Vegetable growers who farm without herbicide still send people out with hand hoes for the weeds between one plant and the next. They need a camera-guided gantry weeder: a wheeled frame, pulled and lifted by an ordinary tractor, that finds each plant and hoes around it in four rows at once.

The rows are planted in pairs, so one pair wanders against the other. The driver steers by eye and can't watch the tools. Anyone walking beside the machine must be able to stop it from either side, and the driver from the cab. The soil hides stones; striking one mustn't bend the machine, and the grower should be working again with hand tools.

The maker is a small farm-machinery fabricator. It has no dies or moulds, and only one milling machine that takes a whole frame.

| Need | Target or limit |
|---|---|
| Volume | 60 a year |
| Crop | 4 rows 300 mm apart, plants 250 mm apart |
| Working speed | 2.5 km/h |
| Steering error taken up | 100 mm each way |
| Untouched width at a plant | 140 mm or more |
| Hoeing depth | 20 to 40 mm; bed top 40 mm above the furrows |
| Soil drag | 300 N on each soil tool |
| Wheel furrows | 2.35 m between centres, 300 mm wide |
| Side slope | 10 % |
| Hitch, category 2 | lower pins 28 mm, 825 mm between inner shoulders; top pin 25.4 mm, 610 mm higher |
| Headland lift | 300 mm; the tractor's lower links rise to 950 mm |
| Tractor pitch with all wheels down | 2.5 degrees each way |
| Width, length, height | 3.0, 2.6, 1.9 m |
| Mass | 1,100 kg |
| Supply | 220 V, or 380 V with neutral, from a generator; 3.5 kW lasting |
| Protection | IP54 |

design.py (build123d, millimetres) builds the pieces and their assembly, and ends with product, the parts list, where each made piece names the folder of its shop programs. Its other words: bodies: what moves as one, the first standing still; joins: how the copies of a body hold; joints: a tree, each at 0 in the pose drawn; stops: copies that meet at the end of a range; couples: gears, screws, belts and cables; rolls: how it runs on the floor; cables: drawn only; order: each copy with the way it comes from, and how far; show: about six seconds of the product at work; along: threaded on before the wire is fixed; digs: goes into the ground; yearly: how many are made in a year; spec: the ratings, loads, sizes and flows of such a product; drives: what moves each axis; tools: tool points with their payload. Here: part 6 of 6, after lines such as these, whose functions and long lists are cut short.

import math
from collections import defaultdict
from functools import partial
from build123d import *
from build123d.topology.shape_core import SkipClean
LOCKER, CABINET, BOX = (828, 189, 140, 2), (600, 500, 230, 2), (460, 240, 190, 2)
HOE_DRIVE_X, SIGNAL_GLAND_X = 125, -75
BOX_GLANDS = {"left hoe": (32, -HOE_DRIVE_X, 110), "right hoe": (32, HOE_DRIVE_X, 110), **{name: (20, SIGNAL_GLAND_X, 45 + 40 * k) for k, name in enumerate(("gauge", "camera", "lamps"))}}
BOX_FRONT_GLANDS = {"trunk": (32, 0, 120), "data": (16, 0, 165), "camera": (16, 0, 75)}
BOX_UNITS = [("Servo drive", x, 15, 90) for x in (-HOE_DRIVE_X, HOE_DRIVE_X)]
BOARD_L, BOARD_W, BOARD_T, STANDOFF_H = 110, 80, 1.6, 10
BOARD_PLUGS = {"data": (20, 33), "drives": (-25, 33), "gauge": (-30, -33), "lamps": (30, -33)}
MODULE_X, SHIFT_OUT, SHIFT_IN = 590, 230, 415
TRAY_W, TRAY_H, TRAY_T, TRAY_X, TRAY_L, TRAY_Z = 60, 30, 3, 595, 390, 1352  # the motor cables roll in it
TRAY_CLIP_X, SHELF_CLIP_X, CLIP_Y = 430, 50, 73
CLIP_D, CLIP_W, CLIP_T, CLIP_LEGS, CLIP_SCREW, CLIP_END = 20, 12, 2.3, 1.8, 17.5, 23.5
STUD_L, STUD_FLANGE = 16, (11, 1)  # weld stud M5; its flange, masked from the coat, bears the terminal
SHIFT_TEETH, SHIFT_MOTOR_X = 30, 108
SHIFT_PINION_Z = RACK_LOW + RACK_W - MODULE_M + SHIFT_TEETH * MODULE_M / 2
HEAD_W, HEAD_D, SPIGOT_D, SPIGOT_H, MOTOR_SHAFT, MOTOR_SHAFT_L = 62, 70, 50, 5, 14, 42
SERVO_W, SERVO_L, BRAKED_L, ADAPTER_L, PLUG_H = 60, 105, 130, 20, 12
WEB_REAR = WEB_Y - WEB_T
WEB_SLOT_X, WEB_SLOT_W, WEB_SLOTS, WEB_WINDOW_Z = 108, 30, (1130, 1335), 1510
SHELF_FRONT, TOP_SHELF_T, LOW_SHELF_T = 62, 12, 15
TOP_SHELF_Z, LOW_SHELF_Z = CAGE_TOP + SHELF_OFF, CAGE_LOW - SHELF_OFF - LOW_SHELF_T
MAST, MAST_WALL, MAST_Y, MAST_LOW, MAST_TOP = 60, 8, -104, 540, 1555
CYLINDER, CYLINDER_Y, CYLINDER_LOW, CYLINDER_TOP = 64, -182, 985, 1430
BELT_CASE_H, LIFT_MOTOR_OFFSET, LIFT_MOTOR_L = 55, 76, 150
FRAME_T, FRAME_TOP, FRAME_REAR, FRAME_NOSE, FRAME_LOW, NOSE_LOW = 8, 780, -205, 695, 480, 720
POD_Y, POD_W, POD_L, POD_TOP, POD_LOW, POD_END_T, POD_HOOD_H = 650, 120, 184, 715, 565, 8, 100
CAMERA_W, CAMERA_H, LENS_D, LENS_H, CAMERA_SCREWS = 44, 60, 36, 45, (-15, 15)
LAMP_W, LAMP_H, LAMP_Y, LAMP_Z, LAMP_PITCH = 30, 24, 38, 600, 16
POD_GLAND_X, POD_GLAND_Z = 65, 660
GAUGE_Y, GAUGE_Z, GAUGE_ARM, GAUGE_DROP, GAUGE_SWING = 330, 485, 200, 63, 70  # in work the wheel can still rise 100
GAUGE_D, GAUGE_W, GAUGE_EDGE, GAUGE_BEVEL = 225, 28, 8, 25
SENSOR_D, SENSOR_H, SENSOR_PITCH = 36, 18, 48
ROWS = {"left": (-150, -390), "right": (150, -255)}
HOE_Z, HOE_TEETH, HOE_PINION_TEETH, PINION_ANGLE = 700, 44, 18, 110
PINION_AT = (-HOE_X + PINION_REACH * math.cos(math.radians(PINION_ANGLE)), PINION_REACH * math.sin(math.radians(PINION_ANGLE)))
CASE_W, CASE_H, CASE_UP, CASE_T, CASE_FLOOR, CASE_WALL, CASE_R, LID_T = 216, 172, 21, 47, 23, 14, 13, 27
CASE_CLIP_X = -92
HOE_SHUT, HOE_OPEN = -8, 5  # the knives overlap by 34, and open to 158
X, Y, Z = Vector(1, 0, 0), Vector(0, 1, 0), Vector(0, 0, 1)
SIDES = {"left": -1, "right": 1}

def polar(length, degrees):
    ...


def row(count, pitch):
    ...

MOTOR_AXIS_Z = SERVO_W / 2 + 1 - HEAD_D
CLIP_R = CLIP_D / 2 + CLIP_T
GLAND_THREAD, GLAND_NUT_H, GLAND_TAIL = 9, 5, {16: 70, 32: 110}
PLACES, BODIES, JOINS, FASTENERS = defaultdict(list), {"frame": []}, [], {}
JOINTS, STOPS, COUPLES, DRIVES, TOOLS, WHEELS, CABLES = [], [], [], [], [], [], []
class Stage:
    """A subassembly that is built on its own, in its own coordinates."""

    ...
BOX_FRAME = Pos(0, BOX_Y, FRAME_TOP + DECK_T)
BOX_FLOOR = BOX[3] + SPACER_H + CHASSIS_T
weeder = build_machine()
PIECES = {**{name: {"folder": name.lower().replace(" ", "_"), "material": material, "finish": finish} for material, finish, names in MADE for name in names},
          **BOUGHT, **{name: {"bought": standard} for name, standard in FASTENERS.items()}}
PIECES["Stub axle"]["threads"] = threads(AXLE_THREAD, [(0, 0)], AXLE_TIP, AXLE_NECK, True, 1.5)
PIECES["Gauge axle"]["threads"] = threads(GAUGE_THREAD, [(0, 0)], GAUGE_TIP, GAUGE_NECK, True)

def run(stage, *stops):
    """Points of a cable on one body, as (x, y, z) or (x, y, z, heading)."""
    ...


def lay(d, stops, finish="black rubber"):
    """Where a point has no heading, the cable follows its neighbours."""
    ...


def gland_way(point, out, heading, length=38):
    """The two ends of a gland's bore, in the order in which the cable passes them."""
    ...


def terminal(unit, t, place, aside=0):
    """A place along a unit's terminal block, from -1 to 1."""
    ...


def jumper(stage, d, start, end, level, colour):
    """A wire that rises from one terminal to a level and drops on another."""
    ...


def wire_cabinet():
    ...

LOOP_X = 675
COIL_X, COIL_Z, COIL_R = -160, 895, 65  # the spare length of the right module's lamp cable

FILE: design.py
def wire_motors(s, carriage, feeds):
    """Two cables lie side by side in a rolling loop, from the tray's clip to the shelf's."""
    out, floor, top = X * s, TRAY_Z + TRAY_T + 5, TOP_SHELF_Z + TOP_SHELF_T + STUD_FLANGE[1] + CLIP_R
    shift_plug = (SHIFT_MOTOR_X, WEB_REAR + MOTOR_AXIS_Z - SERVO_W / 2 - PLUG_H, SHIFT_PINION_Z - HEAD_W / 2 - ADAPTER_L - BRAKED_L + 20, Y)
    lift_plug = (SERVO_W / 2 + 7, CYLINDER_Y - LIFT_MOTOR_OFFSET, CYLINDER_TOP - BELT_CASE_H - LIFT_MOTOR_L + 5, Z)
    tails = {"shift": [(SHIFT_MOTOR_X, -185, 1150, -Z), shift_plug], "lift": [(125, -215, 1110, -Z), (80, -240, 1060, -X), (*lift_plug[:2], 1110, Z), lift_plug]}
    for (name, tail), e in zip(tails.items(), (-1, 1)):
        y, x = CLIP_Y + 5 * e, WEB_SLOT_X - 5 - 10 * e * s
        clipped = lambda middle, z, way: [(middle + way.X * u, y, z, way) for u in row(2, CLIP_W + 4)]
        loop = run(weeder, (s * (382 + 8 * e), 375 + 10 * e, 1355, -Y), (s * (352 + 8 * e), 130, 1368, -Y), *clipped(s * TRAY_CLIP_X, TRAY_Z + TRAY_T + STUD_FLANGE[1] + CLIP_R, out),
                   (s * 540, y, floor, out), (s * LOOP_X, y, floor, out), (s * (LOOP_X + (top - floor) / 2), y, (floor + top) / 2, Z), (s * LOOP_X, y, top, -out))
        turn = [(-101 - 6 * e, 31, top + 6, -Y), (-60, -11 - 6 * e, top + 12, X), (x - 40, -11 - 6 * e, WEB_WINDOW_Z, X)] if s > 0 else [(x, 27 - 5 * e, top + 6, -Y)]
        lay(10, feeds[name] + loop + run(carriage, *clipped(-s * SHELF_CLIP_X, top, -out), *turn, (x, WEB_REAR + 4, WEB_WINDOW_Z, -Y), (x, -172 - 14 * e, 1410, -Z), *tail))


def wire_module(side, s, feeds):
    place = Pos(s * MODULE_X, 0, 0)
    module = Stage("module", place, f"{side} lift")
    box, (_, width, _, t) = module.seen_from(BOX_FRAME), BOX
    drives = [partial(terminal, unit, t) for unit in BOX_UNITS]
    plugs = {name: Vector(x, y, BOX_FLOOR + STANDOFF_H + BOARD_T) for name, (x, y) in BOARD_PLUGS.items()}
    enter = lambda name: gland_way((BOX_FRONT_GLANDS[name][1], width / 2, BOX_FRONT_GLANDS[name][2]), Y, -Y, GLAND_TAIL[BOX_FRONT_GLANDS[name][0]] + 2)
    leave = lambda name: gland_way((BOX_GLANDS[name][1], -width / 2, BOX_GLANDS[name][2]), -Y, -Y)
    wire_motors(s, Stage("carriage", place, f"{side} shift"), feeds)
    # loops of drag-chain cable, about 1100 long, take up the whole shift and lift; each hangs between two bend guards, in a plane of its own and on its own side of the middle
    hang = lambda name, y, z: feeds[name] + run(weeder, (s * 230, y, z, X * s)) + run(module, (-s * 55, y, 815, Z + X * s * 0.5)) + run(box, *enter(name))
    lay(18, hang("trunk", 560, 690) + run(box, (*(drives[0](0.2) + Z * 9), -X)))
    lay(9, hang("data", 515, 720) + run(box, (*plugs["data"], -Z)))
    jumper(box, 7, drives[0](-0.3), drives[1](-0.3), 130, "red")
    jumper(box, 6, plugs["drives"], drives[0](1), 140, "violet")  # 24 V, CAN and safe torque off
    jumper(box, 6, drives[0](0.7), drives[1](0.7), 150, "violet")
    for (hand, (x, y)), drive in zip(ROWS.items(), drives):
        e, unit = SIDES[hand], Stage("row", place * Pos(x, y, 0), f"{side} module {hand} depth")
        plug = (PINION_AT[0] + HEAD_W / 2 + ADAPTER_L + SERVO_L - 14, MOTOR_AXIS_Z - CASE_T - LID_T - SERVO_W / 2 - 6, HOE_Z + PINION_AT[1] + 12, -Z)
        # the right conduit stays inside the ends of its own cross tubes, out of the next module's reach
        loop = ([(-195, -40, 745, -Z), (-205, -145, 590, -Y), (-240, -260, 725, Z)] if e < 0 else
                [(142, 4, 835), (178, -3, 755, X * 0.3 - Z), (192, -65, 692, -Y), (186, -127, 760, Z - X * 0.15), (116, -138, 840, -X - Y * 0.35)])
        clip = [(CASE_CLIP_X, v - CASE_T / 2, HOE_Z + CASE_UP + CASE_H / 2 + CLIP_R, -Y) for v in (30 if e < 0 else 72, -8)]
        lay(20, run(box, (*(drive(-0.8) + Z * 10), -Y), *leave(f"{hand} hoe")) + run(module, *loop) + run(unit, *clip, (-20, -112, 842, X - Y * 0.4), plug))
    face, lamp_top = -MAST / 2 - FRAME_T - 10, LAMP_Z + LAMP_H / 2
    pod = Stage("pod", place, f"{side} pod tilt")
    into_pod = lambda e, end: run(pod, *gland_way((e * POD_GLAND_X, POD_Y - POD_W / 2, POD_GLAND_Z), -Y, Y), end)
    from_board = lambda name: run(box, (*plugs[name], Z), ((plugs[name].X + SIGNAL_GLAND_X) / 2, -58, BOX_GLANDS[name][2] + 12 * (name == "gauge")), *leave(name))
    lay(6, from_board("gauge") + run(module, (-58, 42, 797, -Z), (-48, 90, 764, Y), (face - 10, 250, 690), (face, 270, 540, -Z), (face, GAUGE_Y - SENSOR_D / 2, GAUGE_Z, Y)))
    lay(6, hang("camera", 485, 650) + run(box, *leave("camera")) + run(module, (-66, 26, 815, -Z), (-58, 90, 760, Y), (-75, 380, 715)) + into_pod(-1, (-CAMERA_W / 2, POD_Y, POD_GLAND_Z, X)))
    coil = [(COIL_X + way.X * COIL_R, 48 - 1.7 * k, COIL_Z + way.Y * COIL_R, Vector(-way.Y, 0, way.X)) for k in range(7) for way in [polar(1, 90 + 90 * k)]]
    spare = [(-95, 46, 942), *coil, (-100, 46, 826), (-72, 56, 792, -Z)] if s > 0 else [(-74, 10, 830, -Z)]
    lay(6, from_board("lamps") + run(module, *spare, (-68, 90, 756, Y), (-90, 350, 680), (5, 470, 660)) + into_pod(1, (POD_GLAND_X, POD_Y - LAMP_Y + 10, lamp_top, -Z)))
    jumper(pod, 5, Vector(40, POD_Y - LAMP_Y, lamp_top), Vector(40, POD_Y + LAMP_Y, lamp_top), 645, "black")  # sealed plugs at both ends


wire_cabinet()

HOES = [drive["joint"] for drive in DRIVES if drive["joint"].endswith("hoe")]
WORKING_DROP, BED_HEIGHT = 255, 40  # the wheels run in the furrows; the gauge wheels ride on the bed, and the knives cut under its top
GAUGE_RISE = GAUGE_DROP - math.degrees(math.asin((GAUGE_Z - WORKING_DROP - BED_HEIGHT - GAUGE_D / 2) / GAUGE_ARM))
WORKING = {**{f"{side} lift": -WORKING_DROP for side in SIDES}, **{f"{side} gauge arm": round(GAUGE_RISE) for side in SIDES}}
STROKE = 260
IN_ROWS = MODULE_X - (ROWS["right"][0] - ROWS["left"][0])  # the shift that spaces the four rows evenly


def stroke(k, angle, shift):
    return {"move": {"roll": k * STROKE / 2, **{hoe: angle for hoe in HOES}, "left shift": shift + IN_ROWS, "right shift": shift - IN_ROWS}, "seconds": 0.4, "steady": True}


product = {
    "name": "Camera-guided gantry weeder",
    "yearly": 60,
    "pieces": PIECES,
    "bodies": BODIES,
    "joins": JOINS,
    "joints": JOINTS,
    "stops": STOPS,
    "couples": COUPLES,
    "drives": DRIVES,
    "tools": TOOLS,
    "rolls": {"along": [0, 1, 0], "wheels": WHEELS},
    "digs": [tool["on"] for tool in TOOLS],
    "cables": CABLES,
    "order": weeder.steps,
    "show": [{"move": {"left shift": 60 + IN_ROWS, "right shift": 60 - IN_ROWS}, "seconds": 1},
             {"move": {**WORKING, **{hoe: HOE_SHUT for hoe in HOES}}, "seconds": 1.4},
             *[stroke(k + 1, (HOE_OPEN, HOE_SHUT)[k % 2], shift) for k, shift in enumerate((50, 20, -10, -30, -20, 0))],
             {"move": {**{joint: 0 for joint in [*WORKING, *HOES]}, "left shift": 0, "right shift": 0}, "seconds": 1.4}],
    "spec": {"grams": 900000,
             "volts": 380, "watts": 3500, "ip": 54,  # lasting power; each unit runs on 220 V, from a phase to the neutral
             "loads": [{"on": tool["on"], "newtons": 300, "way": [0, -1, 0]} for tool in TOOLS]},  # the soil's drag
}
